We are a start-up that offers night patrols of yards, substations and car parks. We need a wheeled security patrol robot that drives its rounds outdoors and shows our control room what it sees.

1. We expect 60 a year. The first must reach customers this season, and we will learn from them and change things. It is a middle-priced product: reliability matters more than the last saving.
2. It may be no more than 1,000 mm long, 850 mm wide and 1,200 mm high, wherever the cameras point. It must turn round within a 1.2 m circle, and weigh no more than 90 kg.
3. It drives at 1.4 m/s on level ground, climbs 15 degree ramps, and crosses 50 mm steps on dry paving. Glass and nails must not end a patrol.
4. It patrols for six hours on a charge, from a 32 V battery system that suits our chargers, and recharges without anyone touching it.
5. It carries our zoom camera and our thermal camera, each 92 x 44 x 52 mm; allow 1 kg for the two. Their lenses stay at least 800 mm above ground. They look all round without having to unwind, make a full turn in 12 s, and tilt 80 degrees up and down. They hold their aim without power. The zoom camera must see in rain and in the dark.
6. It works in rain and dust, to IP55.
7. It notices people and obstacles ahead and behind. If either end still touches someone, it stops by itself and pushes with no more than 150 N. Anyone beside it can stop it by hand, and one person can push it away if it is stranded.
8. Our technicians reach the fuses and the radio equipment on site with hand tools, without removing the bodywork.

## Design

**Turning in 1.2 m**

I plan for 70 kg and check the drives at the permitted 90. The turning circle settles the layout. With a 420 mm wheelbase and front wheels steered to 35 degrees, the rear axle's middle runs on a radius of 420 / tan 35 = 600 mm, so the robot needs well over 1.2 m. I therefore fix all four wheels and drive each one; the robot turns by skidding. Its furthest point, the rounded bumper corner, then sweeps a radius of 545 mm.

Skidding sets the torque. With friction of 0.7 and all of it sideways, a wheel needs at most 0.7 x 90 x 9.81 / 4 x 210 / 254 x 0.165 = 21 N m, or 16 at 70 kg. A 15 degree ramp at 90 kg needs 90 x 9.81 x 0.26 x 0.165 / 4 = 9.5. A 50 mm step meets the 165 mm radius tyre at 46 degrees. With the load shared evenly, that asks for friction of tan 23 = 0.42 and about 15 N m. The rear wheels have it harder: with the edge 118 mm ahead of their axle they carry 210 / 302 = 70% of the weight. That asks for friction of 0.6 and 27 N m, and the robot's tilt adds to both. I choose 200 W gear motors with 30:1 planetary boxes, rated at 17 N m with 45 peak. At 100 rpm they give 1.73 m/s unloaded. Turning a 90 kg robot and lifting the rear wheels up a step exceed the rating, both briefly.

Each motor with gearbox, brake and encoder is 198 mm long, and the chassis is 266 mm across its walls. Two units can't lie end to end inside it, and chains would run in the dirt. So a turned aluminium sleeve holds each motor's flange out at the wheel, and the tails stop 12 mm apart. The axle has its own two 6005 bearings. The tyre's middle lies 1 mm inside the outer one's, so wheel loads pass by the gearbox.

The tyres are airless: moulded rubber with open cells in both sidewalls, bonded to cast aluminium rims. Nothing can leak.

**Keeping four wheels on the ground**

On rigid axles, one wheel of four lifts on rough paving and its grip is lost. Each wheel gets a carrier that slides on two upright 12 mm rods, 116 mm apart, with a spring and damper between them. Travel is 14 mm up and 8 down, with 10 mm more in rubber. The wheel hangs 142 mm outside the rods, so I set the bushings 143 mm apart. At 4 g and 90 kg the overhang puts 883 x 142 / 143 / 2 = 440 N on each. With the sideways forces of a step I estimate 1,050, still to be tested, against a rating of 3,700. I take PTFE-lined bushings, because balls would dent the rods. Their friction will hide small bumps.

Rods, bumpers and battery all hang on one folded tub of 3 mm aluminium, with a screwed deck as its lid. A welded tube frame would need brackets for each of them. The 13 kg battery sits low in the middle, on a pan that comes out from below.

**A touch that stops the robot**

A pressure strip has too little travel to stop in. Instead, each steel bumper hoop floats on two ball guides with 25 mm of stroke. Two springs of 1.1 N/mm, preloaded by 23 mm, hold it out with 51 N. After 4 mm a cam forces a safety switch open, and at full stroke the springs push with 2 x 1.1 x 48 = 106 N. At 0.25 m/s, 60 ms for the brakes to close costs 15 mm, and stopping with friction of 0.7 another 5. That fits the 21 mm left on dry, level ground, but only while relay and brakes together take no more than 65 ms; if they prove slower, the speed must come down. Down a 15 degree ramp the robot rolls freely until the brakes close and gains up to 0.15 m/s. From 0.25 m/s it would need up to 39 mm there. From 0.1 m/s the 60 ms cost 11 mm and the stop another 8, which fits, so 0.1 is the limit downhill. Rain adds more; the lower speed for it has to be worked out. From 1.73 m/s the same sum gives over 300 mm, which no bumper here can hold. So the controller slows the robot to 0.25 m/s, or to 0.1 downhill, whenever the nose lidar or the ultrasonic rangers see anything less than a metre ahead; down a wet ramp it must start sooner, at a distance still to be worked out. Because it can fail, the drivers cap every wheel's backward speed at 0.1 m/s, which also covers reversing down a dry ramp; a half turn on the spot then takes at least 8 s. Ahead, an outdoor safety scanner in the nose must trip the brakes by itself; its place and its field have still to be worked out.

**The camera head**

A fixed mast carries the head, because a telescopic one adds seals and play for height that nobody asked for. Its core is a welded 60 x 60 x 2 mm aluminium tube. It stands on two arches close to the rear guide rods, and a printed cover hides it.

Pan and tilt each use a 0.59 N m stepper and a 40:1 worm. At 28% efficiency that is 0.59 x 40 x 0.28 = 6.6 N m; I rate it at 4. A kilogram at the window, 73 mm ahead of the tilt axis, needs 0.7. The worm's lead angle of 4 degrees locks it, so the aim holds without current. Spur gears would need brakes. At 4 g, 5 kg of head puts about 500 N on the upper pan bearing, a 6804 that stands over 2 kN. A slip ring in the hollow pan spindle allows endless turning, and the camera leads run through the tilt shaft.

The cameras sit in two pods beside the gear case. The thermal camera's 3 W suit a printed pod, at an estimated 13 K of warming. The zoom camera takes 5 W and its lamp 3, of which about 1 leaves as light. The other 7 W would mean 30 K there, so the left pod is cast aluminium. Its 0.075 m2 of skin at 8 W/m2K warms by 12 K. A wiper clears the zoom window; a blade force of 1.2 N at 42 mm needs 0.05 N m at most, against 0.1.

**Bodywork for sixty a year**

Injection moulds cost too much and take too long, and they would freeze shapes that will change. The large shell and roof are vacuum-formed ABS, trimmed on a router. Smaller covers are sintered PA12, filled and painted. Brackets and panels are laser-cut sheet, and bearing seats are turned or milled. A formed rim is never accurate, so shell and roof meet on flat bonded flanges, with 8 mm foam tape squeezed to 5.5. The shell, mast and head are sealed, except for the shell's baffled and filtered air vents. The chassis drains, and what lies in it is sealed by itself.

**Power, leads and hands**

A 32 V, 40 Ah pack holds 1,280 Wh, which is 213 W over six hours. Computer, lidar, router and cameras take about 60 W and the open brakes 29, which leaves over 100 W for driving and losses. Contacts on the tail meet a dock.

The stop button and both bumper switches open a two-channel relay. It cuts the motors and lets the spring brakes close, while the computer stays on. A key switch in the tail releases the brakes for pushing, and only while the main switch is off. A flat pack can't feed them, so a socket beside the key takes a portable 24 V battery, which comes with each robot; 2 Ah hold the brakes open for over an hour.

Motor leads loop beside the battery, with slack for the suspension. The head's three leads climb inside the mast to a coupler.

Assembly starts with the tub, bumper guides and carriers. Then come deck, end covers, drives, bumpers and wheels; then shell, electronics, lidar, mast, roof and head. The battery goes in last, from below, and plugs itself in. A screwed hatch in the bonnet uncovers the fuses, power board and router. A drive unit draws out sideways behind its wheel, once its lead is unplugged.

**Against the brief**

1. Volume: no plastic part needs an injection mould and no casting a steel die; the tyre needs a press mould, and the castings and formed shells simpler tools. Cost and delivery: not costed; a priced parts list and the tools' lead times are needed before release.
2. Size: met, at 907 x 761 mm, and about 1,050 high with the visors tilted to their highest (998 level). Turning: met, 1.09 m. Side edges up to 44 mm thick keep within both limits. Mass: estimated at 70 kg; wheels and carriers may bring it to 80. To be weighed.
3. Speed: 1.73 m/s unloaded, to be tested loaded. Ramp: met on torque. Step: the belly clears it by about 25 mm at ride height, and a full compression of 24 mm uses that up, so the pan must sit higher or the travel be cut. The rear wheels' grip has to be worked out with the robot tilted; then both are to be tested. Punctures: met.
4. Six hours: not shown yet. With the whole charge, driving and losses may average 213 - 60 - 29 = 124 W; what they take has to be worked out from the tyres' drag, and tested on a route with many turns. Chargers: the pack takes 36.5 V at up to 10 A; whether yours give that is still to be asked. Charging: contacts provided; the dock is still to be built.
5. Cameras: met, with lenses at 919 and 922 mm, and about 830 looking straight down with the suspension fully compressed. Pan is endless, a turn takes 9 s, and tilt is 90 degrees each way. The worms hold the aim without power; that on rough ground, the wiper and the lamp are to be tested.
6. IP55: to be tested.
7. Noticing people: sensors at both ends, to be tested. Contact: 106 N from the springs at 0.25 m/s on dry, level ground and at 0.1 m/s down a dry ramp; the first impact and the brakes' 60 ms are to be tested. From full speed, in rain or from the side, contact alone misses the target. Stop button: met, about 0.5 m up on the rear deck and at most 0.47 m in from either side. Brake release: fitted, and the portable battery works it when the pack is flat; pushing by one person is to be tested.
8. Fuses and router: met. Antennas: met, as each screws from above onto a connector that stays in the roof; with a stud and nut of its own, changing one would need the roof off.

A push straight from the side trips no switch, though a turning robot swings its ends that way. The hoops' sides need pressure edges on the stop relay, and turns slow enough to stop within their travel.

Some weak spots stay open. The visors pass the head's base by only 2.1 mm at the tilt stop; the tolerances of the printed parts have to be added up against that, and the visors trimmed if they use it up. The head has no slip clutch, so a hard knock goes into the worms; their teeth must be worked out for it, or a clutch added. Fitting or changing the battery needs stands, with a hoist for the robot's permitted 90 kg and a lifting table under the battery's 13, all of which I order before the first battery is fitted; the computer needs the roof off.

Not yet in the model below:
- Holding up release: nose scanner, speed limits in rain and in turns, side edges, a higher pan or shorter spring travel for steps.

design.py (build123d, millimetres) builds the pieces and their assembly, and ends with product, the parts list, where each made piece names the folder of its shop programs. Its other words: bodies: what moves as one, the first standing still; joins: how the copies of a body hold; joints: a tree, each at 0 in the pose drawn; flexible: thin and springy; stops: copies that meet at the end of a range; couples: gears, screws, belts and cables; followers: pushed along until they touch; rolls: how it runs on the floor; springs: their two ends; cables: drawn only; order: each copy with the way it comes from, and how far; show: about six seconds of the product at work; along: threaded on before the wire is fixed; yearly: how many are made in a year; spec: the ratings, loads, sizes and flows of such a product; drives: what moves each axis; tools: tool points with their payload; tolerances: datums, sizes and fits that matter, by piece. Part 1 of 6:

FILE: design.py
"""Four-wheel patrol and inspection robot: sprung skid-steer chassis, wedge shell, nose lidar, pan-tilt camera head.

The nose points to -x and the left side to -y. Covers and frame plates are drawn about the robot's own origin, on the floor between the wheels.
"""
from functools import cache
from math import acos, asin, atan2, cos, degrees, hypot, pi, radians, sin, tan

from build123d import *


SIDES = (-1, 1)
CLEAR = {3: 3.4, 4: 4.5, 5: 5.5, 6: 6.6, 8: 9}  # clearance holes, ISO 273
SUNK = {3: 6.8, 4: 9.2, 5: 11.3}  # countersinks for ISO 10642
CLINCH_HOLE, STANDOFF_HOLE, INSERT_HOLE, SMALL_INSERT_HOLE = 6.4, {3: 4.2, 4: 7.1}, 5, 4
TAPPER_PILOT, TAPPER_CLEAR = 2.7, 3.9  # for 3.5 mm tapping screws
LEAD_IN, SEAT_GRIP = 0.5, 0.02  # housings of ball bearings are N7
PRINT_WALL, PRINT_GAP = 3, 0.3
MIN = (Align.CENTER, Align.CENTER, Align.MIN)
MAX = (Align.CENTER, Align.CENTER, Align.MAX)

# Wheels
WHEEL_X, TYRE_Y, TYRE_R = 210, 254, 165
WHEEL_Z = TYRE_R
TYRE_HALF, SHOULDER_R, SHOULDER_HALF = 44, 149, 38
CELLS, CELL_R, CELL_D, CELL_WEB = 24, 131, 24, 3
TREADS, TREAD_DEPTH, TYRE_BOND = 36, 2.5, 0.05  # the tyre is pulled over the flange and bonded to the rim's bed
RIM_R, BED_R, RIM_HALF, BED_HALF = 113, 110, 41, 37
BARREL_R, WEB_BACK, WEB_FLOOR, WEB_FACE, DISH_R, FIELD_R = 107, 25, 28, 37, (47, 100), 97
NAVE_R, NAVE_FACE, NAVE_RECESS_D, NAVE_FLOOR = 44, 42, 54, 34
PILOT_D, WHEEL_PCD, WHEEL_BOLTS = 24, 40, 6
CAP_D, CAP_TOP_D, CAP_H, CAP_PCD, CAP_SEAT, CAP_COUNTERBORE, CAP_THREAD = 84, 54, 14, 68, 4, 9, 10

# Wheel drive and suspension, all measured outward from the robot's middle
GEARBOX, MOTOR_CAN, MOTOR_BRAKE, MOTOR_TAIL = (60, 66), (57, 88), (56, 24), (44, 20)  # diameter and length; all four are round, so the unit passes its sleeve tail first
MOTOR_D, MOTOR_L, MOTOR_END_Y = GEARBOX[0], GEARBOX[1] + MOTOR_CAN[1] + MOTOR_BRAKE[1] + MOTOR_TAIL[1], 6
MOTOR_FLANGE, MOTOR_SPIGOT, MOTOR_PCD, MOTOR_BORE = (80, 8), (50, 4), 70, 16
KEY, KEYSEAT_DEPTH = (20, 5, 5), 3  # DIN 6885 A
CARRIER_Y, CARRIER_T, CARRIER_H, CARRIER_WEB, CARRIER_BEAM, COLUMN_TOP = 99, 26, 94, 10, 14, 126
SLEEVE_Y, HUB_Y = CARRIER_Y + CARRIER_T, MOTOR_END_Y + MOTOR_L
SLEEVE_D, SLEEVE_FLANGE, SLEEVE_PCD, SLEEVE_HEAD, SLEEVE_SPIGOT_L = 64, (86, 10), 76, (66, 10), 4
SLEEVE_L = HUB_Y - MOTOR_FLANGE[1] - SLEEVE_Y
HUB_FLANGE_T, HUB_D, HUB_L, HUB_BORE = 8, 54, 65, 43
WHEEL_BEARING = (25, 32, 47, 12)  # 6005-2RS: bore, inner ring, outside, width
WHEEL_BEARINGS_Y = (214, 249)
WHEEL_SEAL = (30, 47, 7)
WHEEL_SPACER, SPACER_RIB = (31, 25.3, WHEEL_BEARINGS_Y[1] - WHEEL_BEARINGS_Y[0] - WHEEL_BEARING[3]), (HUB_BORE - 0.6, 3)
AXLE_Y, AXLE_FLANGE_D, AXLE_FLANGE_T, AXLE_WAIST, AXLE_HOLLOW, STUB_L = 209, 54, 8, 23, (16, 64), 30
ROD_D, ROD_X, BUSH_D, BUSH_L, BUSH_PLAY = 12, 58, 21, 30, 0.03  # plain bushings, 143 apart: 75 N each at rest; a 50 mm step at 4 g puts 1050 N, 3 N/mm2, on the worst, which bears 3700
ROD_Y = CARRIER_Y + CARRIER_T / 2
BUMP, DROOP, BUMP_RESERVE = 14, 8, 10  # the rubber sleeves give the reserve, up to 4 g
SPRING_D, SPRING_WIRE, SPRING_COILS, SPRING_SAG = 30, 3.5, 8, 11  # four springs of 10.3 N/mm carry the sprung 45 kg
DAMPER_Y, DAMPER, DAMPER_SEAT, DAMPER_STUD, DAMPER_ROD, DAMPER_CAP = 108, (20, 62), 3, (8, 12), (6, 64), (22, 10)  # 350 N s/m, half of critical
WASHER_12 = (24, 13, 2.5)  # ISO 7089
SHIELD, SHIELD_RISE = (104, 152, 1), 5

# Chassis
SHEET, BEND_R = 3, 3
TUB_Y, FLOOR_Z, DECK_Z, FLOOR_X = 133, 101, 322, 284
WALL_Y = TUB_Y - SHEET
INSIDE_Y = WALL_Y - 0.5  # deck and cover bosses slide in between the walls, and spring out to their screws
ROD_L = DECK_Z - FLOOR_Z - 2 * SHEET
DAMPER_Z = WHEEL_Z + CARRIER_H / 2
SPRING_Z = DAMPER_Z + DAMPER_SEAT
SPRING_L = DECK_Z - SHEET - SPRING_Z
CHASSIS_X, CHASSIS_TOP, CHASSIS_BOTTOM, NOSE_TOP, NOSE_BOTTOM, NOSE_R = 392, 331, 99, 309, 138, 32
COVER_X, BEAD_Y, BEAD_W, SIDE_T = 285, 137, 10, 1
GROOVE_W, GROOVE_DEPTH, FLUTE_W, FLUTE_PITCH, CENTRE_RIB = 1.4, 1.2, 2.6, 5, 9
BULKHEAD_X, BULKHEAD_Z = 286, (112, 314)
DECK_SCREWS = [(s * x, 304) for s in SIDES for x in (185, 235)]
WALL_SCREWS = [(s * 128, 122) for s in SIDES]
END_SCREWS = [(s * 312, z) for s in SIDES for z in (298, 135)]
BELLY_X, BELLY_Y, BELLY_Z, BELLY_FLANGE, BELLY_T = 215, 131, 64, 28, 2
BELLY_SCREWS = [(s * (BELLY_X + 17), t * 60) for s in SIDES for t in SIDES]
SOCKET_AT, SOCKET_D, BREAKER_X, BELLY_SLOT = (99, 86), 12, 124, (52, 66, 8)  # the slot's x, length and width
BELLY_VENT = (72, 20, 0.5)  # the membrane behind the slot
BREAKER, BREAKER_TERMINALS = (86, 20, 22), (170, 188)
BATTERY, BATTERY_FEET, BATTERY_PLAY = (245, 185, 230), (200, 150), 6
BATTERY_Z = BELLY_Z + BELLY_T
DRAWER_X, DRAWER, DRAWER_NOSE, DRAWER_FEET, DRAWER_EARS = 172, (50, 22), (44, 16, 12), 34, 42  # the battery's blind-mate connector
STRAP_T, STRAP_W, STRAP_Y, STRAP_R = 2, 40, 114, 3
PAD_L, PAD_FREE, PAD_SET = 150, 6, 4  # foam that holds the battery down
DRIVER, DRIVER_Z, DRIVER_HOLES = (36, 160, 74), 265, (140, 50)
STRIPE_TOP, STRIPE_BOTTOM, STRIPE_W, STRIPE_LEAN, STRIPE_X, STRIPE_END, TRIM_T = 304, 129, 65, 90, (-34, 55), 157, 1
CONTACT, CONTACT_Y, CONTACT_Z, CONTACT_PITCH = (14, 40, 3), 98, 188, 30
TAIL_DOOR, TAIL_DOOR_Z, TAIL_GRIP, RELEASE_Z, RELEASE_D, BRAKE_SOCKET_Y = (160, 72), 184, (40, 16), 198, 12, -45
BRAKE_SUPPLY, BRAKE_SUPPLY_Z, BRAKE_SUPPLY_PITCH = (82, 28, 20), 216, 70
CABLE_WAY, CABLE_WAY_X, WAY_R, TRIM_WALL, TRIM_LIP = (60, 70), 170, 12, 1, 1.5
DECK_WINDOWS = [(-92, 0, 50, 170), (42, 0, 150, 170), *[(-190, s * 70, 110, 40) for s in SIDES], *[(210, s * 66, 100, 36) for s in SIDES]]  # x, y, length, width
FLOOR_WINDOWS = [(-180, 0, 50, 150), *[(180, s * 58, 50, 34) for s in SIDES]]  # over the belly pan

# Bumpers
HOOP_X, HOOP_Y, HOOP_Z, HOOP_D, HOOP_WALL, HOOP_R, HOOP_END = 438, 363, 239, 26, 1.5, 90, 296
HOOP_HOLE = 12  # from the tube's end, for the cap's screw
BRACKET_T, GUARD_T, GUARD_Y, GUARD_R = 5, 1.5, 126, 10
GUARD = [(394, 266), (454, 251), (454, 203), (394, 182)]
GUARD_SCREW_S, GUARD_THREAD, GUARD_PITCH, GUARD_COLUMNS = 14, 9, 13, 9
WEB_W, WEB_T, WEB_RISE, WEB_HOLE, WEB_HOLES_Y = 29, 1.5, 8, 4, (170, 260)
END_CAP, END_CAP_X, LAMP, LAMP_RIM, LAMP_T = (58, 57, 32), 335, (31, 13), 3, 2

# Each bumper floats, the front one with its guard, on two ball guides. Springs hold it out with 50 N; 60 N and 4 mm open its switch. The other 21 mm cover a stop from 0.25 m/s on dry, level ground, or from 0.1 m/s down a dry 15 degree ramp.
STROKE, BUMPER_PAD = 25, (12, 3)
RAIL, RAIL_X, RAIL_Z, RAIL_PITCH, RAIL_THREAD = (90, 15, 10), 336, 228, 40, 8  # size 15 miniature guide, tapped from below
CARRIAGE, CARRIAGE_X, CARRIAGE_GAP, CARRIAGE_HOLES, CARRIAGE_THREAD = (59, 32, 16), 349, 4, 25, 4
RAIL_SCREWS = [(s * (RAIL_X + k * RAIL_PITCH), RAIL_Z) for s in SIDES for k in (-1, 0, 1)]
SLIDER_T, SLIDER_Z, SLIDER_TIP, SLIDER_R = 13, (210, 225), 446, 3.2  # its nose passes under the hoop
SLIDER_Y = WALL_Y - CARRIAGE[2] - SLIDER_T / 2
BRACKET_Y = SLIDER_Y + (SLIDER_T + BRACKET_T) / 2
BUMPER_SCREWS = [(x, sum(SLIDER_Z) / 2) for x in (413, 440)]
LUG_X, LUG_Z, LUG_TOP, LUG_HOLE = (368, 376), 254, 261, 9
SPRING_ROD_D, SPRING_ROD_THREAD, REBOUND_RING, WIDE_WASHER = 8, 10, (12, 8.2, 3), (12, 4.3, 1)  # ISO 7093
RETURN_D, RETURN_WIRE, RETURN_COILS, RETURN_PRELOAD = 12.5, 1.4, 26, 23  # 1.1 N/mm each
RETURN_X = BULKHEAD_X + SHEET
RETURN_L, SPRING_ROD_L = LUG_X[0] - RETURN_X, LUG_X[1] + REBOUND_RING[2] - RETURN_X
CAM_X, CAM_LIFT, CAM_ANGLE = (337, 373), 4, 30
ROLLER, ROLLER_X, PLUNGER = (12, 5), 335, (10, 24)
LIMIT, LIMIT_DROP, LIMIT_HOLES, LIMIT_STANDOFF = (30, 18, 40), 18, (20, 26), 16  # the switch's case; how far it and its holes lie under the roller
ROLLER_Z = SLIDER_Z[0] - ROLLER[0] / 2
GUARD_WAYS_Z, TROUGH_Y, WAY_GAP = ((179, 193), (258, 269)), 94, 1.5  # where the guard dips into the nose

# Waist
WAIST_TOP, WAIST_SEAM = 378, 188
WAIST_FOOT = [(0, 118), (258, 118), (298, 101), (359, 64)]
WAIST_HEAD = [(0, 145), (207, 145), (309, 101)]
CHIN_X, CHIN_R, CHIN_PORT_Y, CHIN_PORT_Z, CHIN_PORT_D = 388, 14, 18, 351, 14
WAIST_SCREWS = [(s * x, t * y) for s in SIDES for t in SIDES for x, y in ((110, 104), (228, 96))]

# Shell and roof
FORMED, RIM_Z, FLARE, EAVES_Z, EDGE_R = 3.6, 470, 22, 479, 8
GASKET_FREE, HEAD_GASKET_T, SEAM = 2, 1.4, 1.5  # foam as it is sold, and squeezed in mast and head; the seam under the roof
TAPE, TAPE_SET, FLANGE_T, FLANGE_IN = 8, 5.5, 3, 13.5  # square foam tape, free and squeezed, and the two flanges that it lies between
SKIRT_Z = RIM_Z + SEAM
FLANGE_Z = SKIRT_Z - TAPE_SET - FLANGE_T
HATCH_X, HATCH_HALF, HATCH_R, HATCH_T, HATCH_SEAM, HATCH_SCREW_IN = (-235, 100), (122, 88), 10, 1.5, 1, 13
HATCH_LEDGE, HATCH_BOND, HATCH_PAD = 18, 11, (9, 11.5)
PLAN = [(-427, -155), (130, -287), (427, -190), (427, 190), (130, 287), (-427, 155)]
PLAN_R = [45, 170, 35, 35, 170, 45]
ROOF_SLOPES = [23.4, 23.4, 14.8, 23.4, 23.4, 7.8]
ROOF_BLEND, BONNET_R, EAVES_R, SKIRT_DRAFT = 420, 24, 4.5, 3
FLOOR_OPENING, BAY_GASKET = (584, 156, 15), (10, 12)  # the foam's width and its free height
BAND_Z, BAND_T, BAND_END = (389, 444), 1.5, 289  # the bands lie on the shell, not in it
RANGER_Y, RANGER_Z, RANGER_D, EYE_Z, EYE_D = 88, 409, 18, 405, 14
VENT_X, VENT_Z, VENT_W, VENT_PITCH, VENT_RUN, VENT_SAW, VENT_DEPTH = -130, 417, 4, 7.5, 18, 32, 8
FAN, FAN_T, FAN_HOLES, VENT_FRAME, VENT_RISE, VENT_FILTER = 40, 10, 32, (54, 44, 30), 4, (36, 24, 12)
VENT_ROOM, VENT_SILL, VENT_BAFFLE = (48, 34), -10.5, (8, 2, 25)  # the baffle's distance from the slots, its thickness and its height
ROOF_SCREW_IN, ROOF_WASHER, ROOF_WASHER_SET = 24, (8, 3.9, 1.5), 1.2
LIDAR_COLLAR, LIDAR_COLLAR_SET = (132, 101, 10), 6.7  # a foam ring, free and squeezed
ANTENNAS = [(401, 136), (365, 130), (327, 125)]
SEAT_D, SEAT_HOLE, SEAT_RISE, SEAT_DROP, STUD_D = 22, 17, 6, 6, 12
ANTENNA_SEAL, ANTENNA_SEAL_SET = (16, STUD_D, 1.5), 1.2  # the rubber washer under each antenna's connector
SEAT_TOP = SEAT_RISE - ANTENNA_SEAL_SET
WEDGE_D, WEDGE_DROP = 26, 9
BUTTON_X, BUTTON_Y, STOP_D, START_D = 380, 80, 22, 16
LIDAR_X, LIDAR_D, LIDAR_Z, LIDAR_PCD = -331, 100, (510, 536, 606, 618), 60
PEDESTAL_Z, LIDAR_HOLE = 470, 109  # 4 mm all round between roof and pedestal; the collar seals on the roof's underside, with 7.5 mm of land at the worst offset
PEDESTAL_BORE, PEDESTAL_TOP, PEDESTAL_WALL, LIDAR_FOOT_Y, LIDAR_LEG_Y, LIDAR_BRACKET_W = 30, 8, 4, 71, 33, 56

# Electronics deck
TRAY_Z = 390
TRAY_TOP = TRAY_Z + SHEET
TRAY = [(-362, 82), (-190, 132), (50, 132), (85, 163), (215, 163), (308, 96)]
ENTRY_X, ENTRY_HOLE, ENTRY, ENTRY_PITCH, OUTLET_X, OUTLET_D = 97, (50, 88), (66, 116, 10), 102, -270, 32
ENTRIES = {  # x, y and diameter of each lead that passes the tray
    "front drive": (83, -32, 9.5), "rear drive": (108, -32, 9.5), "main": (83, -11, 11), "front safety": (96, -21, 4), "rear safety": (117, -16, 4),
    "front bus": (78, 36, 4), "front chin": (87, 24, 3), "battery bus": (96, 12, 3), "rear bus": (106, 26, 4), "rear chin": (116, 38, 3),
}
POST_D, POST_Y, POST_X, REAR_POST_Y = 16, 55, (-265, -55), 67
STAND_X, STAND_T, STAND_FOOT_Y, STAND_THREAD = (145, 275), 10, 95, 16
UNITS = {  # x, y, length, width, height; the first four lie under the hatch, the router on its edge
    "Computer": (-160, 0, 170, 130, 55), "Router": (-56, 0, 28, 94, 70), "Fuse": (49, 27, 26, 70, 26), "Button socket": (49, -48, 26, 28, 26),
    "Inertial unit": (-55, 102, 36, 36, 20), "Converter": (160, 125, 100, 60, 30), "Contactor": (135, -135, 55, 45, 50), "Safety relay": (-130, -105, 70, 44, 45),
}
UNIT_EAR, UNIT_EAR_T, EARS_ACROSS = 12, 2, ("Computer", "Router", "Fuse", "Button socket")
BOARD, BOARD_X, BOARD_HOLES, STANDOFF_L = (140, 70, 1.6), -3, (128, 58), 10  # it lies across the robot, under the hatch
BOARD_AT = Pos(BOARD_X, 0, TRAY_Z + STANDOFF_L) * Rot(0, 0, 90)

# Mast
MAST_FOOT_Z, MAST_TOP_Z, MAST_FOOT, MAST_TOP = 573, 807, (159, 284, 76), (124, 226, 65)  # front, back, half width
MAST_R, MAST_SPIGOT = 12, 10
STRIP_Z, STRIP_W = (606, 766), 9
CORE, CORE_WALL, CORE_LEAN, CORE_FOOT_T, CORE_TOP = 60, 2, 9, 8, (74, 92, 8)
CORE_SCREWS = [(s * 24, t * 39) for s in SIDES for t in SIDES]
MAST_CAP_T, MAST_CAP_EDGE, MAST_BORE, MAST_GAP = 9, 1, 30, 1.5
MAST_GASKET, MAST_GASKET_SET, MAST_OPENING = (96, 118, 6), 4, (84, 102)  # the foam and 5 mm a side round the mast top take up the tolerances of mast and roof
CORD, CORD_GROOVE, CAP_RING, POD_RING, LIDAR_RING = 2, (2.5, 1.5), (72, 98, 10), 28, 80  # O-rings
COLLAR_LEDGE, COLLAR_LEANS = 5, (20, 23, 31)  # front, side, back

# Head
PAN_X, TILT_Z = 175, 927
BASE_Z = MAST_TOP_Z + MAST_CAP_T
BASE_FLANGE, BASE_H, BASE_NOTCH, BASE_FLOOR, BASE_WELL = (102, 130, 10), 39, (24, 18), 8, 48
BASE_NOTCH_R, BASE_CORNER_R = 8.5, 4
BASE_POCKET, BASE_POCKET_Y = (58, 18, 34), 35.5
BASE_SCREWS = [(s * 42, t * 57) for s in SIDES for t in SIDES]
HEAD_BEARING, HEAD_SHOULDER = (20, 23.8, 32, 7), 29  # 6804-2RS
WORM_BEARING, WORM_SHOULDER = (6, 10.2, 19, 6), 16  # 626-2RS
TILT_FLANGE = (35, 1.5)  # F6804-2RS
PAN_SEAL, TILT_SEAL = (38, 48, 4), (28, 37, 4)
WORM_THRUST = (5, 12, 4)  # F5-12M; shims set the worm's end play
SPINDLE_Z, SPINDLE_TOP, SPINDLE_FLANGE, SPINDLE_PCD, SHAFT_BORE, FLAT = BASE_Z + BASE_FLOOR, 910, (42, 5), 32, 13, 9.3
PAN_BEARINGS_Z = (831, 867)
NECK_Z, NECK_FLANGE, NECK_PCD, NECK_SPIGOT = 830, (56, 4), 47, 37
HOUSING_Z, HOUSING_Y, HOUSING_X, HOUSING_R, HOUSING_CHAMFER, HOUSING_BLENDS = (863, 980), 59, (121, 290), 6, 13, ((8, 5), (5, 4))
CASE_HALF, CASE_Y, CASE_Z, CASE_BACK, CASE_R, CASE_THREAD, PLATE_T = 30, 48.5, (873, 976), 6, 6, 9, 8
MODULE, TEETH, WORM_D, GEAR_W, GEAR_HUB, BACKLASH = 1, 40, 14, 10, (30, 16), 0.1  # all of it comes off the worm's thread, and lets the centres close by 0.09
LEAD_ANGLE = degrees(asin(MODULE / WORM_D))
WORM_LEAD = pi * MODULE / cos(radians(LEAD_ANGLE))
GEAR_R = MODULE * TEETH / 2 / cos(radians(LEAD_ANGLE))
CENTRES = GEAR_R + WORM_D / 2
WORM_HALF, WORM_NECK_D, WORM_HUB = 9, 10, (14, 24)
PAN_GEAR_Z, TILT_GEAR_Y = 895, 27  # each wheel's hub stands on a bearing's inner ring
WORM_AXES = [(-CENTRES, PAN_GEAR_Z), (TILT_GEAR_Y, TILT_Z + CENTRES)]
STEPPER, STEPPER_L, STEPPER_HOLES, STEPPER_THREAD, STEPPER_PILOT, STEPPER_SHAFT = 42, 48, 31, 4.5, 22, 5  # NEMA 17
READER, READER_PITCH, READER_RISE, RING = (22, 7, 8.7), 14, 9, (30, 6.5)
READERS = [(0, PAN_GEAR_Z + READER_RISE, 0), (TILT_GEAR_Y - READER_RISE, TILT_Z, 90)]  # y, z, turn
STOP_RIB_Y, STOP_RIB_R, STOP_RIB_X = 39, (18, 26), 6.3  # the head of the tilt wheel's screw meets these ribs at 95 degrees
STEP_DOWN, STEP_DOWN_AT, STEP_DOWN_PITCH = (36, 28, 14), (-27, 958), 28
CONTROLLER, CONTROLLER_AT, CONTROLLER_PITCH, HEAD_CABLE_HOLE = (42, 48, 14), (27, 900), 36, (-12, 928, 22)
PLATE_SCREWS = [(s * 52, z) for s in SIDES for z in (888, 966)]
DOWEL, DOWEL_SEAT, PLATE_DOWELS = (3, 10), 5, [(s * 52, TILT_Z) for s in SIDES]
DOWEL_SLOT_AT, DOWEL_HOLE_AT = PLATE_DOWELS
DOWEL_SLOT, DOWEL_SLOT_DEPTH, DOWEL_SLOT_LEAD_IN = (4, 3.05), DOWEL[1] - DOWEL_SEAT + 1, 0.3  # for an ISO 2338 m6 pin, and in line with the other
BACK_SCREWS = [(s * 54, z) for s in SIDES for z in (886, 966)]
FRONT_SCREWS_Z, FRONT_WASHER, FRONT_WASHER_SET = (905, 949), (6, 2.9, 1), 0.8
TILT_SHAFT_HALF, POD_HUB_Y, POD_HUB_D, POD_FLANGE, POD_PCD = 75, 55, 32, (56, 4), 44
POD_X, POD_Y, POD_H, POD_R, POD_FACE_T = (102, 255), (72, 158), 102, 9, 4
POD_MID = sum(POD_Y) / 2
ZOOM_WINDOW, THERMAL_WINDOW, POD_LAMP, POD_SENSOR = (111, 919, 48), (114, 922, 40), (93, 959, 16), (131, 962, 8)  # y, z, diameter
WIPER_AT, WIPER_L, WIPER_SWEEP, WIPER_HUB, KNUCKLE, BLADE_L = (144, 893), 68, 90, (12, 10), (9, 15), 52
WIPER_SHAFT, WIPER_SOCKET, WIPER_PRESS, WIPER_DRIVER, WIPER_DRIVER_AT = 4, 6, 0.3, (20, 18, 6), (112, 958)
LEAF, LEAF_Z, LEAF_SLOPE, LEAF_FREE, LEAF_SCREW_Y, PIVOT_Z = (6, 0.3), 9, 5, 6, 10.5, 5.2  # bent 6 degrees further than it sits: 1.2 N on the blade
FACE_SCREW_IN, FACE_BOSS, FACE_PAD, FACE_SINK, FACE_RIB = 6.5, (8.4, 10), 5.6, (6.2, 2), 9
CAMERA, CAMERA_X, CAMERA_SCREWS_X = (92, 44, 52), 118, (140, 190)
CAST_WALL, CAST_R, CAMERA_RIBS, HUB_RIB, HUB_PAD, POD_THREAD, FACE_SPIGOT = 2.5, 1.5, (3.5, 14), (11, 8), 4, 7.5, (5.8, 1.5)  # the left pod
FACE_R, BEZEL, PORT_PLAY, PORT_DEPTH, PORT_LEDGE = 2, (46, 0.8), 0.4, 2.5, 2
VISOR_X, VISOR_Y, VISOR_TOP = (71, 259), (71, 167), (995, 998, 990)
VISOR_POST_X, VISOR_SCREW_Z, VISOR_TIP_R = 225, 986, 5

# Places. Each corner's z points outward along its axle, and its y up.
CORNERS = [Plane((sx * WHEEL_X, 0, WHEEL_Z), x_dir=(-sy, 0, 0), z_dir=(0, sy, 0)).location for sx in SIDES for sy in SIDES]
CORNER_NAMES = ["front left", "front right", "rear left", "rear right"]
RODS = [(sx * WHEEL_X + s * ROD_X, sy * ROD_Y) for sx in SIDES for sy in SIDES for s in SIDES]
DAMPERS = [(sx * WHEEL_X, sy * DAMPER_Y) for sx in SIDES for sy in SIDES]
POSTS = [(x, s * y) for x, y in zip(POST_X, (POST_Y, REAR_POST_Y)) for s in SIDES]
MAST_SCREWS, STAND_SCREWS = ([(x, s * y) for x in STAND_X for s in SIDES] for y in (POST_Y, STAND_FOOT_Y))
ENDS, END_NAMES = [Rot(0, 0, 180), Rot(0, 0, 0)], ["front", "rear"]
UP, DOWN, AFT, FORE, LEFT, RIGHT = (0, 0, 1), (0, 0, -1), (1, 0, 0), (-1, 0, 0), (0, -1, 0), (0, 1, 0)


def at(point, way=UP, x_dir=None):
    """A place whose z points that way."""
    return Plane(point, x_dir=x_dir, z_dir=way).location


def ring_of(pcd, count, start=45):
    return [(pcd / 2 * cos(radians(start + k * 360 / count)), pcd / 2 * sin(radians(start + k * 360 / count))) for k in range(count)]


def grid(dx, dy):
    return [(s * dx / 2, t * dy / 2) for s in SIDES for t in SIDES]


def mirrored(half):
    """A closed outline from its half on the side of positive y."""
    return [(x, -y) for x, y in half] + half[::-1]


def bore(places, d, depth, mouth=0.0):
    """Holes that go down from each place; mouth is the diameter of a 90 degree countersink."""
    with Locations(*places):
        Cylinder(d / 2, depth, align=MAX, mode=Mode.SUBTRACT)
        if mouth:
            Cone(d / 2, mouth / 2, (mouth - d) / 2, align=MAX, mode=Mode.SUBTRACT)


def turn(profile):
    """Revolves a half section of (radius, z) about z."""
    with BuildSketch(Plane.XZ) as section:
        Polygon(*profile, align=None)
    revolve(section.sketch, Axis.Z)


def windows(*openings):
    """Rounded openings, each from its x, y, length and width."""
    return [Pos(x, y) * RectangleRounded(length, width, WAY_R, mode=Mode.PRIVATE) for x, y, length, width in openings]


def strip(line, t, r, plane):
    """The section of a bent sheet, from its middle line."""
    with BuildSketch(plane) as section:
        with BuildLine():
            FilletPolyline(*line, radius=r + t / 2)
        trace(line_width=t)
    return section.sketch


def sided(part, side):
    return part if side > 0 else mirror(part, Plane.XZ)


def leaning(a, b, z, lean):
    """The face that runs through a and b at height z, counter-clockwise in plan, and leans outward by lean as it rises."""
    along = Vector(b[0] - a[0], b[1] - a[1]).normalized()
    return Plane((*a, z), x_dir=along, z_dir=Vector(along.Y, -along.X) * cos(radians(lean)) - Vector(UP) * sin(radians(lean)))


def facet(a, b, c):
    """The face through three points, counter-clockwise from outside."""
    return Plane(a, z_dir=(Vector(b) - Vector(a)).cross(Vector(c) - Vector(a)))


def both(*faces):
    """These faces, and their twins on the other side."""
    return [Plane((f.origin.X, s * f.origin.Y, f.origin.Z), z_dir=(f.z_dir.X, s * f.z_dir.Y, f.z_dir.Z)) for f in faces for s in SIDES]


def carved(faces, grow=0.0, ends=()):
    """The body that lies behind all these faces, each moved out by grow, and behind the ends."""
    body = Solid.make_box(1400, 1400, 1400, Plane((-700, -700, -100)))
    for face in [f.offset(grow) for f in faces] + list(ends):
        body = body.split(face, Keep.BOTTOM).solid()
    return body


def level(z, way=UP):
    return Plane((0, 0, z), z_dir=way)


def across(x, way=AFT):
    return Plane((x, 0, 0), z_dir=way)


def on_face(face, x=None, y=None, z=None):
    """The place on a face that has the two given coordinates; its z is the face's normal."""
    point = [x, y, z]
    k = point.index(None)
    point[k] = 0
    point[k] = (face.origin - Vector(point)).dot(face.z_dir) / tuple(face.z_dir)[k]
    return Plane(point, x_dir=face.x_dir, z_dir=face.z_dir).location


SIDES_OF_PLAN = list(zip(PLAN, PLAN[1:] + PLAN[:1]))
WALLS = [leaning(a, b, RIM_Z, FLARE) for a, b in SIDES_OF_PLAN]
PITCHES = [leaning(a, b, EAVES_Z, slope - 90) for (a, b), slope in zip(SIDES_OF_PLAN, ROOF_SLOPES)]
REAR_DECK, BONNET = PITCHES[2], PITCHES[5]
RANGERS = [on_face(WALLS[k], y=s * RANGER_Y, z=RANGER_Z) for k in (5, 2) for s in SIDES]
EYES = [on_face(WALLS[k], y=0, z=EYE_Z) for k in (5, 2)]
VENTS = [on_face(WALLS[k], x=VENT_X, z=VENT_Z) for k in (0, 4)]
SEATS = [Pos(on_face(REAR_DECK, x=x, y=s * y).position) for x, y in ANTENNAS for s in SIDES]
STOP_AT, START_AT = (on_face(REAR_DECK, x=BUTTON_X, y=s * BUTTON_Y) for s in SIDES)


def on_rim(k, share):
    """A place on side k of the shell's rim: x along it, y inward."""
    a, b = (Vector(*p, RIM_Z) for p in SIDES_OF_PLAN[k])
    return at(a + (b - a) * share, UP, b - a)


def roof_screw(slope):
    """Where a screw bears on the roof, from its place on the rim."""
    return Pos(0, ROOF_SCREW_IN, EAVES_Z - RIM_Z + ROOF_SCREW_IN * tan(radians(slope))) * Rot(slope, 0, 0)


ROOF_BLOCKS = [on_rim(k, share) for k, share in ((0, 0.28), (0, 0.58), (0, 0.87), (1, 0.62), (3, 0.38), (4, 0.13), (4, 0.42), (4, 0.72))]
NOSE_BLOCKS = [on_rim(5, share) for share in (0.2, 0.8)]
TAIL_BLOCKS = [on_rim(2, share) for share in (0.22, 0.5, 0.78)]
ROOF_SCREWS = [p * roof_screw(ROOF_SLOPES[k]) for blocks, k in ((ROOF_BLOCKS, 0), (NOSE_BLOCKS, 5), (TAIL_BLOCKS, 2)) for p in blocks]


# ---------------------------------------------------------------- wheels, drives and suspension

CROWN_R = (SHOULDER_HALF ** 2 + (TYRE_R - SHOULDER_R) ** 2) / 2 / (TYRE_R - SHOULDER_R)
TREAD = [(-13, 4), (-1, 1.5), (10, 6), (3.5, 18), (-1.5, 26), (-3, 37), (-6, 37), (-4.5, 25), (0.8, 16.5), (5.8, 7.5), (-1.2, 4.6), (-12.4, 7)]  # one hooked groove: round the tyre, and out from the crown


def crown(z):
    return TYRE_R - CROWN_R + (CROWN_R ** 2 - z ** 2) ** 0.5


@cache
def tread_groove(angle):
    """A groove of the quarter round +x. It is sunk along x, the way that this segment of the mould draws."""
    with BuildPart() as groove:
        with BuildSketch(Plane.YZ.offset(TYRE_R + 1)):
            Polygon(*[(crown(z) * sin(radians(angle) + along / TYRE_R), z) for along, z in TREAD], align=None)
        extrude(amount=RIM_R * cos(radians(angle)) - TYRE_R, dir=AFT)
        with Locations(Rot(0, 0, angle) * at((TYRE_R - CROWN_R, 0, 0), RIGHT, FORE)):
            Cylinder(CROWN_R - TREAD_DEPTH, 2 * TYRE_R, mode=Mode.SUBTRACT)
    return groove.solid()


def tyre_voids(side):
    """The cells of one sidewall, and its half of the tread."""
    with BuildPart() as cell:
        with Locations((CELL_R, 0, CELL_WEB / 2)):
            Cone(CELL_D / 2 - 0.7, CELL_D / 2, TYRE_HALF, align=MIN)
        with BuildSketch(Plane.XY.offset(CELL_WEB / 2)):
            for r, size, turned in ((CELL_R + 11, 4.5, 180), (CELL_R - 11.5, 3.8, 0)):
                with PolarLocations(r, 1, 180 / CELLS):
                    RegularPolygon(size, 3, rotation=turned)
        extrude(amount=TYRE_HALF)
    voids = [v.moved(Rot(0, 0, (k + 0.2) * 360 / CELLS)) for v in cell.solids() for k in range(CELLS)]
    voids += [tread_groove((n + 0.58) * 360 / TREADS - 45).moved(Rot(0, 0, 90 * k)) for n in range(TREADS // 4) for k in range(4)]
    return [v.moved(Rot(0 if side > 0 else 180, 0, 0)) for v in voids]


@cache
def make_tyre():
    with BuildPart() as tyre:
        with BuildSketch(Plane.XZ):
            with BuildLine():
                Polyline((RIM_R, RIM_HALF), (RIM_R, BED_HALF), (BED_R + TYRE_BOND, BED_HALF), (BED_R + TYRE_BOND, -BED_HALF), (RIM_R, -BED_HALF), (RIM_R, -RIM_HALF))
                for s in SIDES:
                    Spline((RIM_R, s * RIM_HALF), (CELL_R, s * TYRE_HALF), (SHOULDER_R, s * SHOULDER_HALF))
                Spline(*[(crown(k * SHOULDER_HALF / 3), k * SHOULDER_HALF / 3) for k in range(-3, 4)])
            make_face()
        revolve(axis=Axis.Z)
        add(tyre_voids(1) + tyre_voids(-1), clean=False, mode=Mode.SUBTRACT)
    return tyre.part


def rim_pockets():
    """The sunk fields between four trident spokes and four thin ones."""
    with BuildSketch() as fields:
        Circle(FIELD_R)
        Circle(NAVE_R + 2, mode=Mode.SUBTRACT)
        with PolarLocations(0, 4):
            Polygon((40, -2), (98, -8), (98, 8), (40, 2), align=None, mode=Mode.SUBTRACT)
            for s in SIDES:
                Polygon(*[(68, s * 15), (96, s * 18), (96, s * 25), (68, s * 19)][::s], align=None, mode=Mode.SUBTRACT)
        with PolarLocations(0, 4, 45):
            Polygon((40, -1.5), (90, -5.5), (90, -19), (99, -19), (99, 19), (90, 19), (90, 5.5), (40, 1.5), align=None, mode=Mode.SUBTRACT)
        offset(amount=-3.2)
        offset(amount=3.2)
    return fields.sketch


def rim_windows():
    with BuildSketch() as gaps:
        add(rim_pockets())
        Circle(64, mode=Mode.SUBTRACT)
        with PolarLocations(0, 4):
            for s in SIDES:
                Polygon(*[(58, s * 13.9), (72, s * 15.4), (72, s * 19.9), (58, s * 16.9)][::s], align=None, mode=Mode.SUBTRACT)
        offset(amount=-3.1)
        offset(amount=3.1)
    return gaps.sketch


RIM_INSIDE = [(PILOT_D / 2, WEB_BACK), (BARREL_R - 3, WEB_BACK), (BARREL_R, WEB_BACK - 3), (BARREL_R, -RIM_HALF)]
RIM_OUTSIDE = [(RIM_R - 1, -RIM_HALF), (RIM_R, 1 - RIM_HALF), (RIM_R, -BED_HALF), (BED_R, -BED_HALF), (BED_R, BED_HALF), (RIM_R, BED_HALF), (RIM_R, RIM_HALF - 1), (RIM_R - 1, RIM_HALF)]
RIM_FACE = [(DISH_R[1] + RIM_HALF - WEB_FACE, RIM_HALF), (DISH_R[1], WEB_FACE), (DISH_R[0], WEB_FACE), (DISH_R[0] + WEB_FACE - NAVE_FACE, NAVE_FACE)]
RIM_NAVE = [(NAVE_RECESS_D / 2, NAVE_FACE), (NAVE_RECESS_D / 2, NAVE_FLOOR), (PILOT_D / 2, NAVE_FLOOR)]


@cache
def make_rim():
    with BuildPart() as rim:
        turn(RIM_INSIDE + RIM_OUTSIDE + RIM_FACE + RIM_NAVE)
        extrude(rim_pockets().moved(Pos(0, 0, WEB_FLOOR)), NAVE_FACE - WEB_FLOOR, mode=Mode.SUBTRACT)
        extrude(rim_windows(), WEB_FLOOR, mode=Mode.SUBTRACT)
        bore([(*p, NAVE_FLOOR) for p in ring_of(WHEEL_PCD, WHEEL_BOLTS, 0)], CLEAR[6], NAVE_FLOOR)
        bore([(*p, NAVE_FACE) for p in ring_of(CAP_PCD, 4)], 4, CAP_THREAD)
    return rim.part


CAP_SPIGOT = NAVE_RECESS_D / 2 - 0.1
CAP_OUTSIDE = [(CAP_SPIGOT - LEAD_IN, -3), (CAP_SPIGOT, LEAD_IN - 3), (CAP_SPIGOT, 0), (CAP_D / 2, 0), (CAP_D / 2, 2), (CAP_TOP_D / 2, CAP_H)]
CAP_HOLLOW = 51  # clears the heads of the wheel bolts
CAP_INSIDE = [(0, CAP_H - 3), (CAP_HOLLOW / 2, CAP_H - 3), (CAP_HOLLOW / 2, -3)]


@cache
def make_hub_cap():
    with BuildPart() as cap:
        turn(CAP_OUTSIDE + [(0, CAP_H)] + CAP_INSIDE)
        bore([(*p, CAP_H) for p in ring_of(CAP_PCD, 4)], CAP_COUNTERBORE, CAP_H - CAP_SEAT)
        bore([(*p, CAP_H) for p in ring_of(CAP_PCD, 4)], CLEAR[4], CAP_H)
    return cap.part


def axle_profile():
    """The outside, from the gearbox end. The inboard seat is g6, so that it slides through the outboard bearing, whose seat is k6; the groove is DIN 471."""
    eased, seat, width = WHEEL_BEARING[0] / 2 - 0.01, WHEEL_BEARING[0] / 2 + 0.005, WHEEL_BEARING[3]
    a, b = (y - AXLE_Y for y in WHEEL_BEARINGS_Y)
    face, land, flange, pilot = TYRE_Y + WEB_BACK - AXLE_Y, WHEEL_SEAL[0] / 2, AXLE_FLANGE_D / 2, PILOT_D / 2 - 0.03
    stub = MOTOR_BORE / 2 - 0.015
    return [(stub - LEAD_IN, -STUB_L), (stub, LEAD_IN - STUB_L), (stub, 0), (eased - LEAD_IN, 0), (eased, LEAD_IN), (eased, a + width + 1), (AXLE_WAIST / 2, a + width + 6), (AXLE_WAIST / 2, b - 6), (seat, b - 1), (seat, b + width),
            (land - LEAD_IN, b + width), (land, b + width + 1), (land, face - AXLE_FLANGE_T), (flange - LEAD_IN, face - AXLE_FLANGE_T), (flange, face - AXLE_FLANGE_T + LEAD_IN),
            (flange, face - LEAD_IN), (flange - LEAD_IN, face), (pilot, face), (pilot, face + 5 - LEAD_IN), (pilot - LEAD_IN, face + 5)]


AXLE_CLIP = (23.9, 1.3, 1.2)  # groove diameter, groove width, ring thickness
HEAD_CLIP = (19, 1.3, 1.2)


KEY_AT = at((MOTOR_BORE / 2 - KEYSEAT_DEPTH, 0, -STUB_L / 2 - 2), AFT, UP)


def key_outline():
    with BuildSketch() as outline:
        SlotOverall(*KEY[:2])
    return outline.sketch


@cache
def make_axle():
    outside = axle_profile()
    with BuildPart() as axle:
        turn([(0, -STUB_L), *outside, (0, outside[-1][1])])
        with Locations((0, 0, WHEEL_BEARINGS_Y[0] - AXLE_Y)):
            add(tube(30, AXLE_CLIP[0], AXLE_CLIP[1]).moved(Pos(0, 0, -AXLE_CLIP[1])), mode=Mode.SUBTRACT)
        extrude(KEY_AT * key_outline(), KEY[2], mode=Mode.SUBTRACT)
        bore([(0, 0, outside[-1][1])], *AXLE_HOLLOW)
        bore([(*p, TYRE_Y + WEB_BACK - AXLE_Y) for p in ring_of(WHEEL_PCD, WHEEL_BOLTS, 0)], 6, AXLE_FLANGE_T)
    return axle.part


SPACER_HALF = [(WHEEL_SPACER[0] / 2, WHEEL_SPACER[2] / 2), (WHEEL_SPACER[0] / 2, SPACER_RIB[1] / 2), (SPACER_RIB[0] / 2, SPACER_RIB[1] / 2)]


@cache
def make_wheel_spacer():
    """Between the bearings' inner rings: the press's force goes through it, and not through the balls. Its rib centres it in the hub until the axle is in.."""
    with BuildPart() as spacer:
        half = [(WHEEL_SPACER[1] / 2, WHEEL_SPACER[2] / 2), *SPACER_HALF]
        turn(half + [(r, -z) for r, z in half[::-1]])
    return spacer.part


HUB_FLANGE_R, HUB_RECESS = MOTOR_FLANGE[0] / 2, MOTOR_SPIGOT[1] + 0.5
HUB_OUTSIDE = [(HUB_FLANGE_R - LEAD_IN, 0), (HUB_FLANGE_R, LEAD_IN), (HUB_FLANGE_R, HUB_FLANGE_T), (HUB_D / 2 + 1, HUB_FLANGE_T), (HUB_D / 2, HUB_FLANGE_T + 1), (HUB_D / 2, HUB_L - 1), (HUB_D / 2 - 1, HUB_L)]
HUB_SHOULDERS = (WHEEL_BEARINGS_Y[0] + WHEEL_BEARING[3] - HUB_Y, WHEEL_BEARINGS_Y[1] - HUB_Y)
HUB_SEAT = (WHEEL_BEARING[2] - SEAT_GRIP) / 2
HUB_INSIDE = [(HUB_SEAT + LEAD_IN, HUB_L), (HUB_SEAT, HUB_L - 1), (HUB_SEAT, HUB_SHOULDERS[1]), (HUB_BORE / 2, HUB_SHOULDERS[1]), (HUB_BORE / 2, HUB_SHOULDERS[0]), (HUB_SEAT, HUB_SHOULDERS[0]),
              (HUB_SEAT, HUB_RECESS + 1), (HUB_SEAT + LEAD_IN, HUB_RECESS), (MOTOR_SPIGOT[0] / 2, HUB_RECESS), (MOTOR_SPIGOT[0] / 2, LEAD_IN), (MOTOR_SPIGOT[0] / 2 + LEAD_IN, 0)]
HUB_SCREWS, MOTOR_SCREWS, SLEEVE_SCREWS = ring_of(MOTOR_PCD, 4, 0), ring_of(MOTOR_PCD, 2), ring_of(SLEEVE_PCD, 4)


@cache
def make_bearing_hub():
    """Two screws make it one cartridge with its gear motor; four more draw both onto the drive sleeve."""
    with BuildPart() as hub:
        turn(HUB_OUTSIDE + HUB_INSIDE)
        bore([(*p, HUB_FLANGE_T) for p in HUB_SCREWS + MOTOR_SCREWS], CLEAR[5], HUB_FLANGE_T)
    return hub.part


SLEEVE_FIT, SLEEVE_NECK = SLEEVE_D / 2 - 0.03, SLEEVE_L - SLEEVE_HEAD[1]
SLEEVE_OUTSIDE = [(SLEEVE_FIT - LEAD_IN, -SLEEVE_SPIGOT_L), (SLEEVE_FIT, LEAD_IN - SLEEVE_SPIGOT_L), (SLEEVE_FIT, 0), (SLEEVE_FLANGE[0] / 2 - LEAD_IN, 0), (SLEEVE_FLANGE[0] / 2, LEAD_IN),
                  (SLEEVE_FLANGE[0] / 2, SLEEVE_FLANGE[1]), (SLEEVE_D / 2, SLEEVE_FLANGE[1]), (SLEEVE_D / 2, SLEEVE_NECK), (HUB_FLANGE_R, SLEEVE_NECK), (HUB_FLANGE_R, SLEEVE_L)]
SLEEVE_INSIDE = [(MOTOR_D / 2 + 1, SLEEVE_L), (MOTOR_D / 2, SLEEVE_L - 1), (MOTOR_D / 2, -SLEEVE_SPIGOT_L)]


def sleeve_head(grow=0.0):
    """The outer flange; its flats let a key through to the screws of the inner one."""
    with BuildSketch() as head:
        Circle(HUB_FLANGE_R + grow)
        Rectangle(SLEEVE_HEAD[0] + 2 * grow, SLEEVE_HEAD[0] + 2 * grow, rotation=45, mode=Mode.INTERSECT)
    return head.sketch


@cache
def make_drive_sleeve():
    """Holds the gear motor's flange out at the wheel, so that two full-length units fit back to back.."""
    with BuildPart() as sleeve:
        turn(SLEEVE_OUTSIDE + SLEEVE_INSIDE)
        with BuildSketch(Plane.XY.offset(SLEEVE_NECK)):
            Circle(HUB_FLANGE_R + 1)
            add(sleeve_head(), mode=Mode.SUBTRACT)
        extrude(amount=SLEEVE_HEAD[1], mode=Mode.SUBTRACT)
        bore([(*p, SLEEVE_FLANGE[1]) for p in SLEEVE_SCREWS], CLEAR[5], SLEEVE_FLANGE[1])
        bore([(*p, SLEEVE_L) for p in HUB_SCREWS], 5, SLEEVE_HEAD[1])
    return sleeve.part


COLUMN_X, CARRIER_R = (ROD_X - CARRIER_T / 2, ROD_X + CARRIER_T / 2), 9
BUSH_SEATS = [at((s * ROD_X, y, CARRIER_T / 2), (0, way, 0)) for s in SIDES for y, way in ((-CARRIER_H / 2, -1), (COLUMN_TOP, 1))]
DAMPER_SEAT_AT = at((0, CARRIER_H / 2, DAMPER_Y - CARRIER_Y), (0, 1, 0))

def carrier_outline():
    """Two tall columns for the bushings, and the bridge between them."""
    with BuildSketch() as outline:
        half = [(COLUMN_X[1], -CARRIER_H / 2), (COLUMN_X[1], COLUMN_TOP), (COLUMN_X[0], COLUMN_TOP), (COLUMN_X[0], CARRIER_H / 2)]
        Polygon(*half, *[(-x, y) for x, y in half[::-1]], align=None)
        fillet(outline.vertices().group_by(Axis.Y)[1], CARRIER_R)
        fillet(outline.vertices().group_by(Axis.Y)[0] + outline.vertices().group_by(Axis.Y)[-1], 1)
    return outline.sketch


def carrier_recess():
    with BuildSketch() as recess:
        with Locations((0, CARRIER_H / 2 - CARRIER_BEAM)):
            RectangleRounded(2 * COLUMN_X[0], CARRIER_H, CARRIER_R, align=(Align.CENTER, Align.MAX))
    return recess.sketch


@cache
def make_carrier():
    with BuildPart() as carrier:
        extrude(carrier_outline(), CARRIER_T)
        extrude(carrier_recess(), CARRIER_T - CARRIER_WEB, mode=Mode.SUBTRACT)
        bore([(0, 0, CARRIER_T)], SLEEVE_D, CARRIER_WEB, SLEEVE_D + 2 * LEAD_IN)
        bore([(*p, CARRIER_T) for p in SLEEVE_SCREWS], 5, CARRIER_WEB)
        bore(BUSH_SEATS[::2], BUSH_D - 1, CARRIER_H / 2 + COLUMN_TOP)
        bore(BUSH_SEATS, BUSH_D, BUSH_L, BUSH_D + 2 * LEAD_IN)
        bore([DAMPER_SEAT_AT], DAMPER_STUD[0], CARRIER_BEAM)
    return carrier.part


@cache
def make_dust_shield():
    with BuildPart() as shield:
        with BuildSketch():
            with Locations((0, SHIELD_RISE)):
                SlotOverall(SHIELD[1], SHIELD[0], rotation=90)
            add(sleeve_head(0.5), mode=Mode.SUBTRACT)
            with Locations(*SLEEVE_SCREWS):
                Circle(CLEAR[5] / 2, mode=Mode.SUBTRACT)
        extrude(amount=SHIELD[2])
    return shield.part


def rod_profile(d, length):
    return [(d / 2 - LEAD_IN, 0), (d / 2, LEAD_IN), (d / 2, length - LEAD_IN), (d / 2 - LEAD_IN, length)]


ROD_FIT = ROD_D - 0.04
ROD_THREAD, POST_THREAD = 16, 18
POST_L = TRAY_Z - DECK_Z
STAND_THREADS = [p for s in SIDES for p in (at((s * STAND_FOOT_Y, 0, 0), LEFT), at((s * POST_Y, POST_L, 0), RIGHT))]


def tapped_rod(d, length, thread, depth):
    with BuildPart() as rod:
        turn([(0, 0), *rod_profile(d, length), (0, length)])
        bore([(0, 0, length), at((0, 0, 0), DOWN)], thread, depth)
    return rod.part


@cache
def make_guide_rod():
    return tapped_rod(ROD_FIT, ROD_L, 6, ROD_THREAD)


@cache
def make_post():
    return tapped_rod(POST_D, POST_L, 8, POST_THREAD)


@cache
def make_mast_stand():
    """An arch over the cables that leads the mast's loads to the deck right beside the guide rods.."""
    half = [(STAND_FOOT_Y - 9, 0), (STAND_FOOT_Y + 8, 0), (STAND_FOOT_Y + 8, 28), (POST_Y + 15, 52), (POST_Y + 15, POST_L)]
    arch = [(POST_Y - 11, 52), (STAND_FOOT_Y - 9, 16)]
    with BuildPart() as stand:
        with BuildSketch() as outline:
            Polygon(*arch, *half, *[(-y, z) for y, z in (arch + half)[::-1]], align=None)
            fillet([v for v in outline.vertices() if 0 < v.Y < POST_L - 1], 6)
        extrude(amount=STAND_T / 2, both=True)
        bore(STAND_THREADS, 6, STAND_THREAD)
    return stand.part


@cache
def tube(outside, inside, length):
    with BuildPart() as piece:
        Cylinder(outside / 2, length, align=MIN)
        bore([(0, 0, length)], inside, length)
    return piece.part


BUFFER_D, BUFFER_BORE = 22, ROD_D - 0.2
BUFFER_T = WHEEL_Z - CARRIER_H // 2 - DROOP - FLOOR_Z - SHEET
BUMP_SLEEVE_L = DECK_Z - SHEET - WHEEL_Z - COLUMN_TOP - BUMP


def make_spring():
    return tube(SPRING_D, SPRING_D - 2 * SPRING_WIRE, SPRING_L)


def make_bump_sleeve():
    return tube(BUFFER_D, BUFFER_BORE, BUMP_SLEEVE_L)


def make_droop_buffer():
    return tube(BUFFER_D, BUFFER_BORE, BUFFER_T)


# ---------------------------------------------------------------- chassis

def chassis_outline(less=0.0):
    """The chassis from the side, in x and z."""
    with BuildSketch() as outline:
        half = [(COVER_X, CHASSIS_BOTTOM), (CHASSIS_X, NOSE_BOTTOM), (CHASSIS_X, NOSE_TOP), (COVER_X - 5, CHASSIS_TOP)]
        Polygon(*half, *[(-x, z) for x, z in half[::-1]], align=None)
        fillet([v for v in outline.vertices() if abs(v.X) > CHASSIS_X - 1], NOSE_R)
        if less:
            offset(amount=-less, kind=Kind.INTERSECTION)
    return outline.sketch


def through_sides(sketch, half, start=None, mode=Mode.ADD):
    """Extrudes a side view to both sides: right across, or from start outward."""
    if start is None:
        return extrude(Plane.XZ * sketch, half, both=True, mode=mode)
    extrude([(Plane.XZ.offset(y) * sketch).face() for y in (start, -half)], half - start, dir=(0, -1, 0), mode=mode)


def side_holes(points, d, y=TUB_Y, depth=2 * SHEET, mouth=0.0):
    bore([at((x, s * y, z), (0, s, 0)) for x, z in points for s in SIDES], d, depth, mouth)


def hub_slots():
    with BuildSketch() as slots:
        with Locations(*[(s * WHEEL_X, WHEEL_Z + (BUMP + BUMP_RESERVE - DROOP) / 2) for s in SIDES]):
            SlotOverall(SLEEVE_FLANGE[0] + 3 + BUMP + BUMP_RESERVE + DROOP, SLEEVE_FLANGE[0] + 3, rotation=90)
    return slots.sketch


STRAP_SCREWS, DRAWER_SCREWS = [(0, s * STRAP_Y) for s in SIDES], [(DRAWER_X, s * DRAWER_EARS / 2) for s in SIDES]
PLUG_SCREWS = [(DRAWER_X + s * DRAWER_FEET / 2, 0) for s in SIDES]
SOCKET, SWITCH = (at((x, -BELLY_Y, SOCKET_AT[1]), LEFT, AFT) for x in (SOCKET_AT[0], BREAKER_X))
LIMIT_POSTS = [e * at((ROLLER_X + s * LIMIT_HOLES[0] / 2, TUB_Y, ROLLER_Z - LIMIT_HOLES[1]), LEFT) for e in ENDS for s in SIDES]
BRAKE_SUPPLY_HOLES = [(s * BRAKE_SUPPLY_PITCH / 2, BRAKE_SUPPLY_Z) for s in SIDES]


@cache
def make_tub():
    y, z, top = TUB_Y - SHEET / 2, FLOOR_Z + SHEET / 2, DECK_Z - SHEET
    with BuildSketch() as wall:
        add(chassis_outline(PRINT_WALL + 1.5))
        Rectangle(2 * CHASSIS_X, FLOOR_Z + 10, align=(Align.CENTER, Align.MIN), mode=Mode.SUBTRACT)
        Rectangle(2 * FLOOR_X, top, align=(Align.CENTER, Align.MIN))
        add(windows((0, 215, 250, 150), *[(s * 338, 270, 56, 32) for s in SIDES]), mode=Mode.SUBTRACT)
        add(hub_slots(), mode=Mode.SUBTRACT)
    with BuildPart() as tub:
        extrude(strip([(-y, top), (-y, z), (y, z), (y, top)], SHEET, BEND_R, Plane.YZ), CHASSIS_X, both=True)
        through_sides(wall.sketch, TUB_Y + 1, mode=Mode.INTERSECT)
        with BuildSketch(Plane.XY.offset(FLOOR_Z)):
            RectangleRounded(BATTERY[0] + 2 * BATTERY_PLAY, BATTERY[1] + 2 * BATTERY_PLAY, 6)
            with Locations((DRAWER_X, 0)):
                RectangleRounded(*DRAWER, 3)
            add(windows(*FLOOR_WINDOWS))
        extrude(amount=SHEET, mode=Mode.SUBTRACT)
        bore([(*p, FLOOR_Z + SHEET) for p in RODS], CLEAR[6], SHEET)
        bore([(*p, FLOOR_Z + SHEET) for p in BELLY_SCREWS + STRAP_SCREWS + DRAWER_SCREWS], CLINCH_HOLE, SHEET)
        side_holes(DECK_SCREWS, CLEAR[5])
        side_holes(RAIL_SCREWS, CLEAR[4], mouth=SUNK[4])
        bore([p * Pos(0, 0, SHEET) for p in LIMIT_POSTS], STANDOFF_HOLE[4], SHEET)
        side_holes(WALL_SCREWS, CLINCH_HOLE)
        side_holes(END_SCREWS, CLEAR[4])
    return tub.part
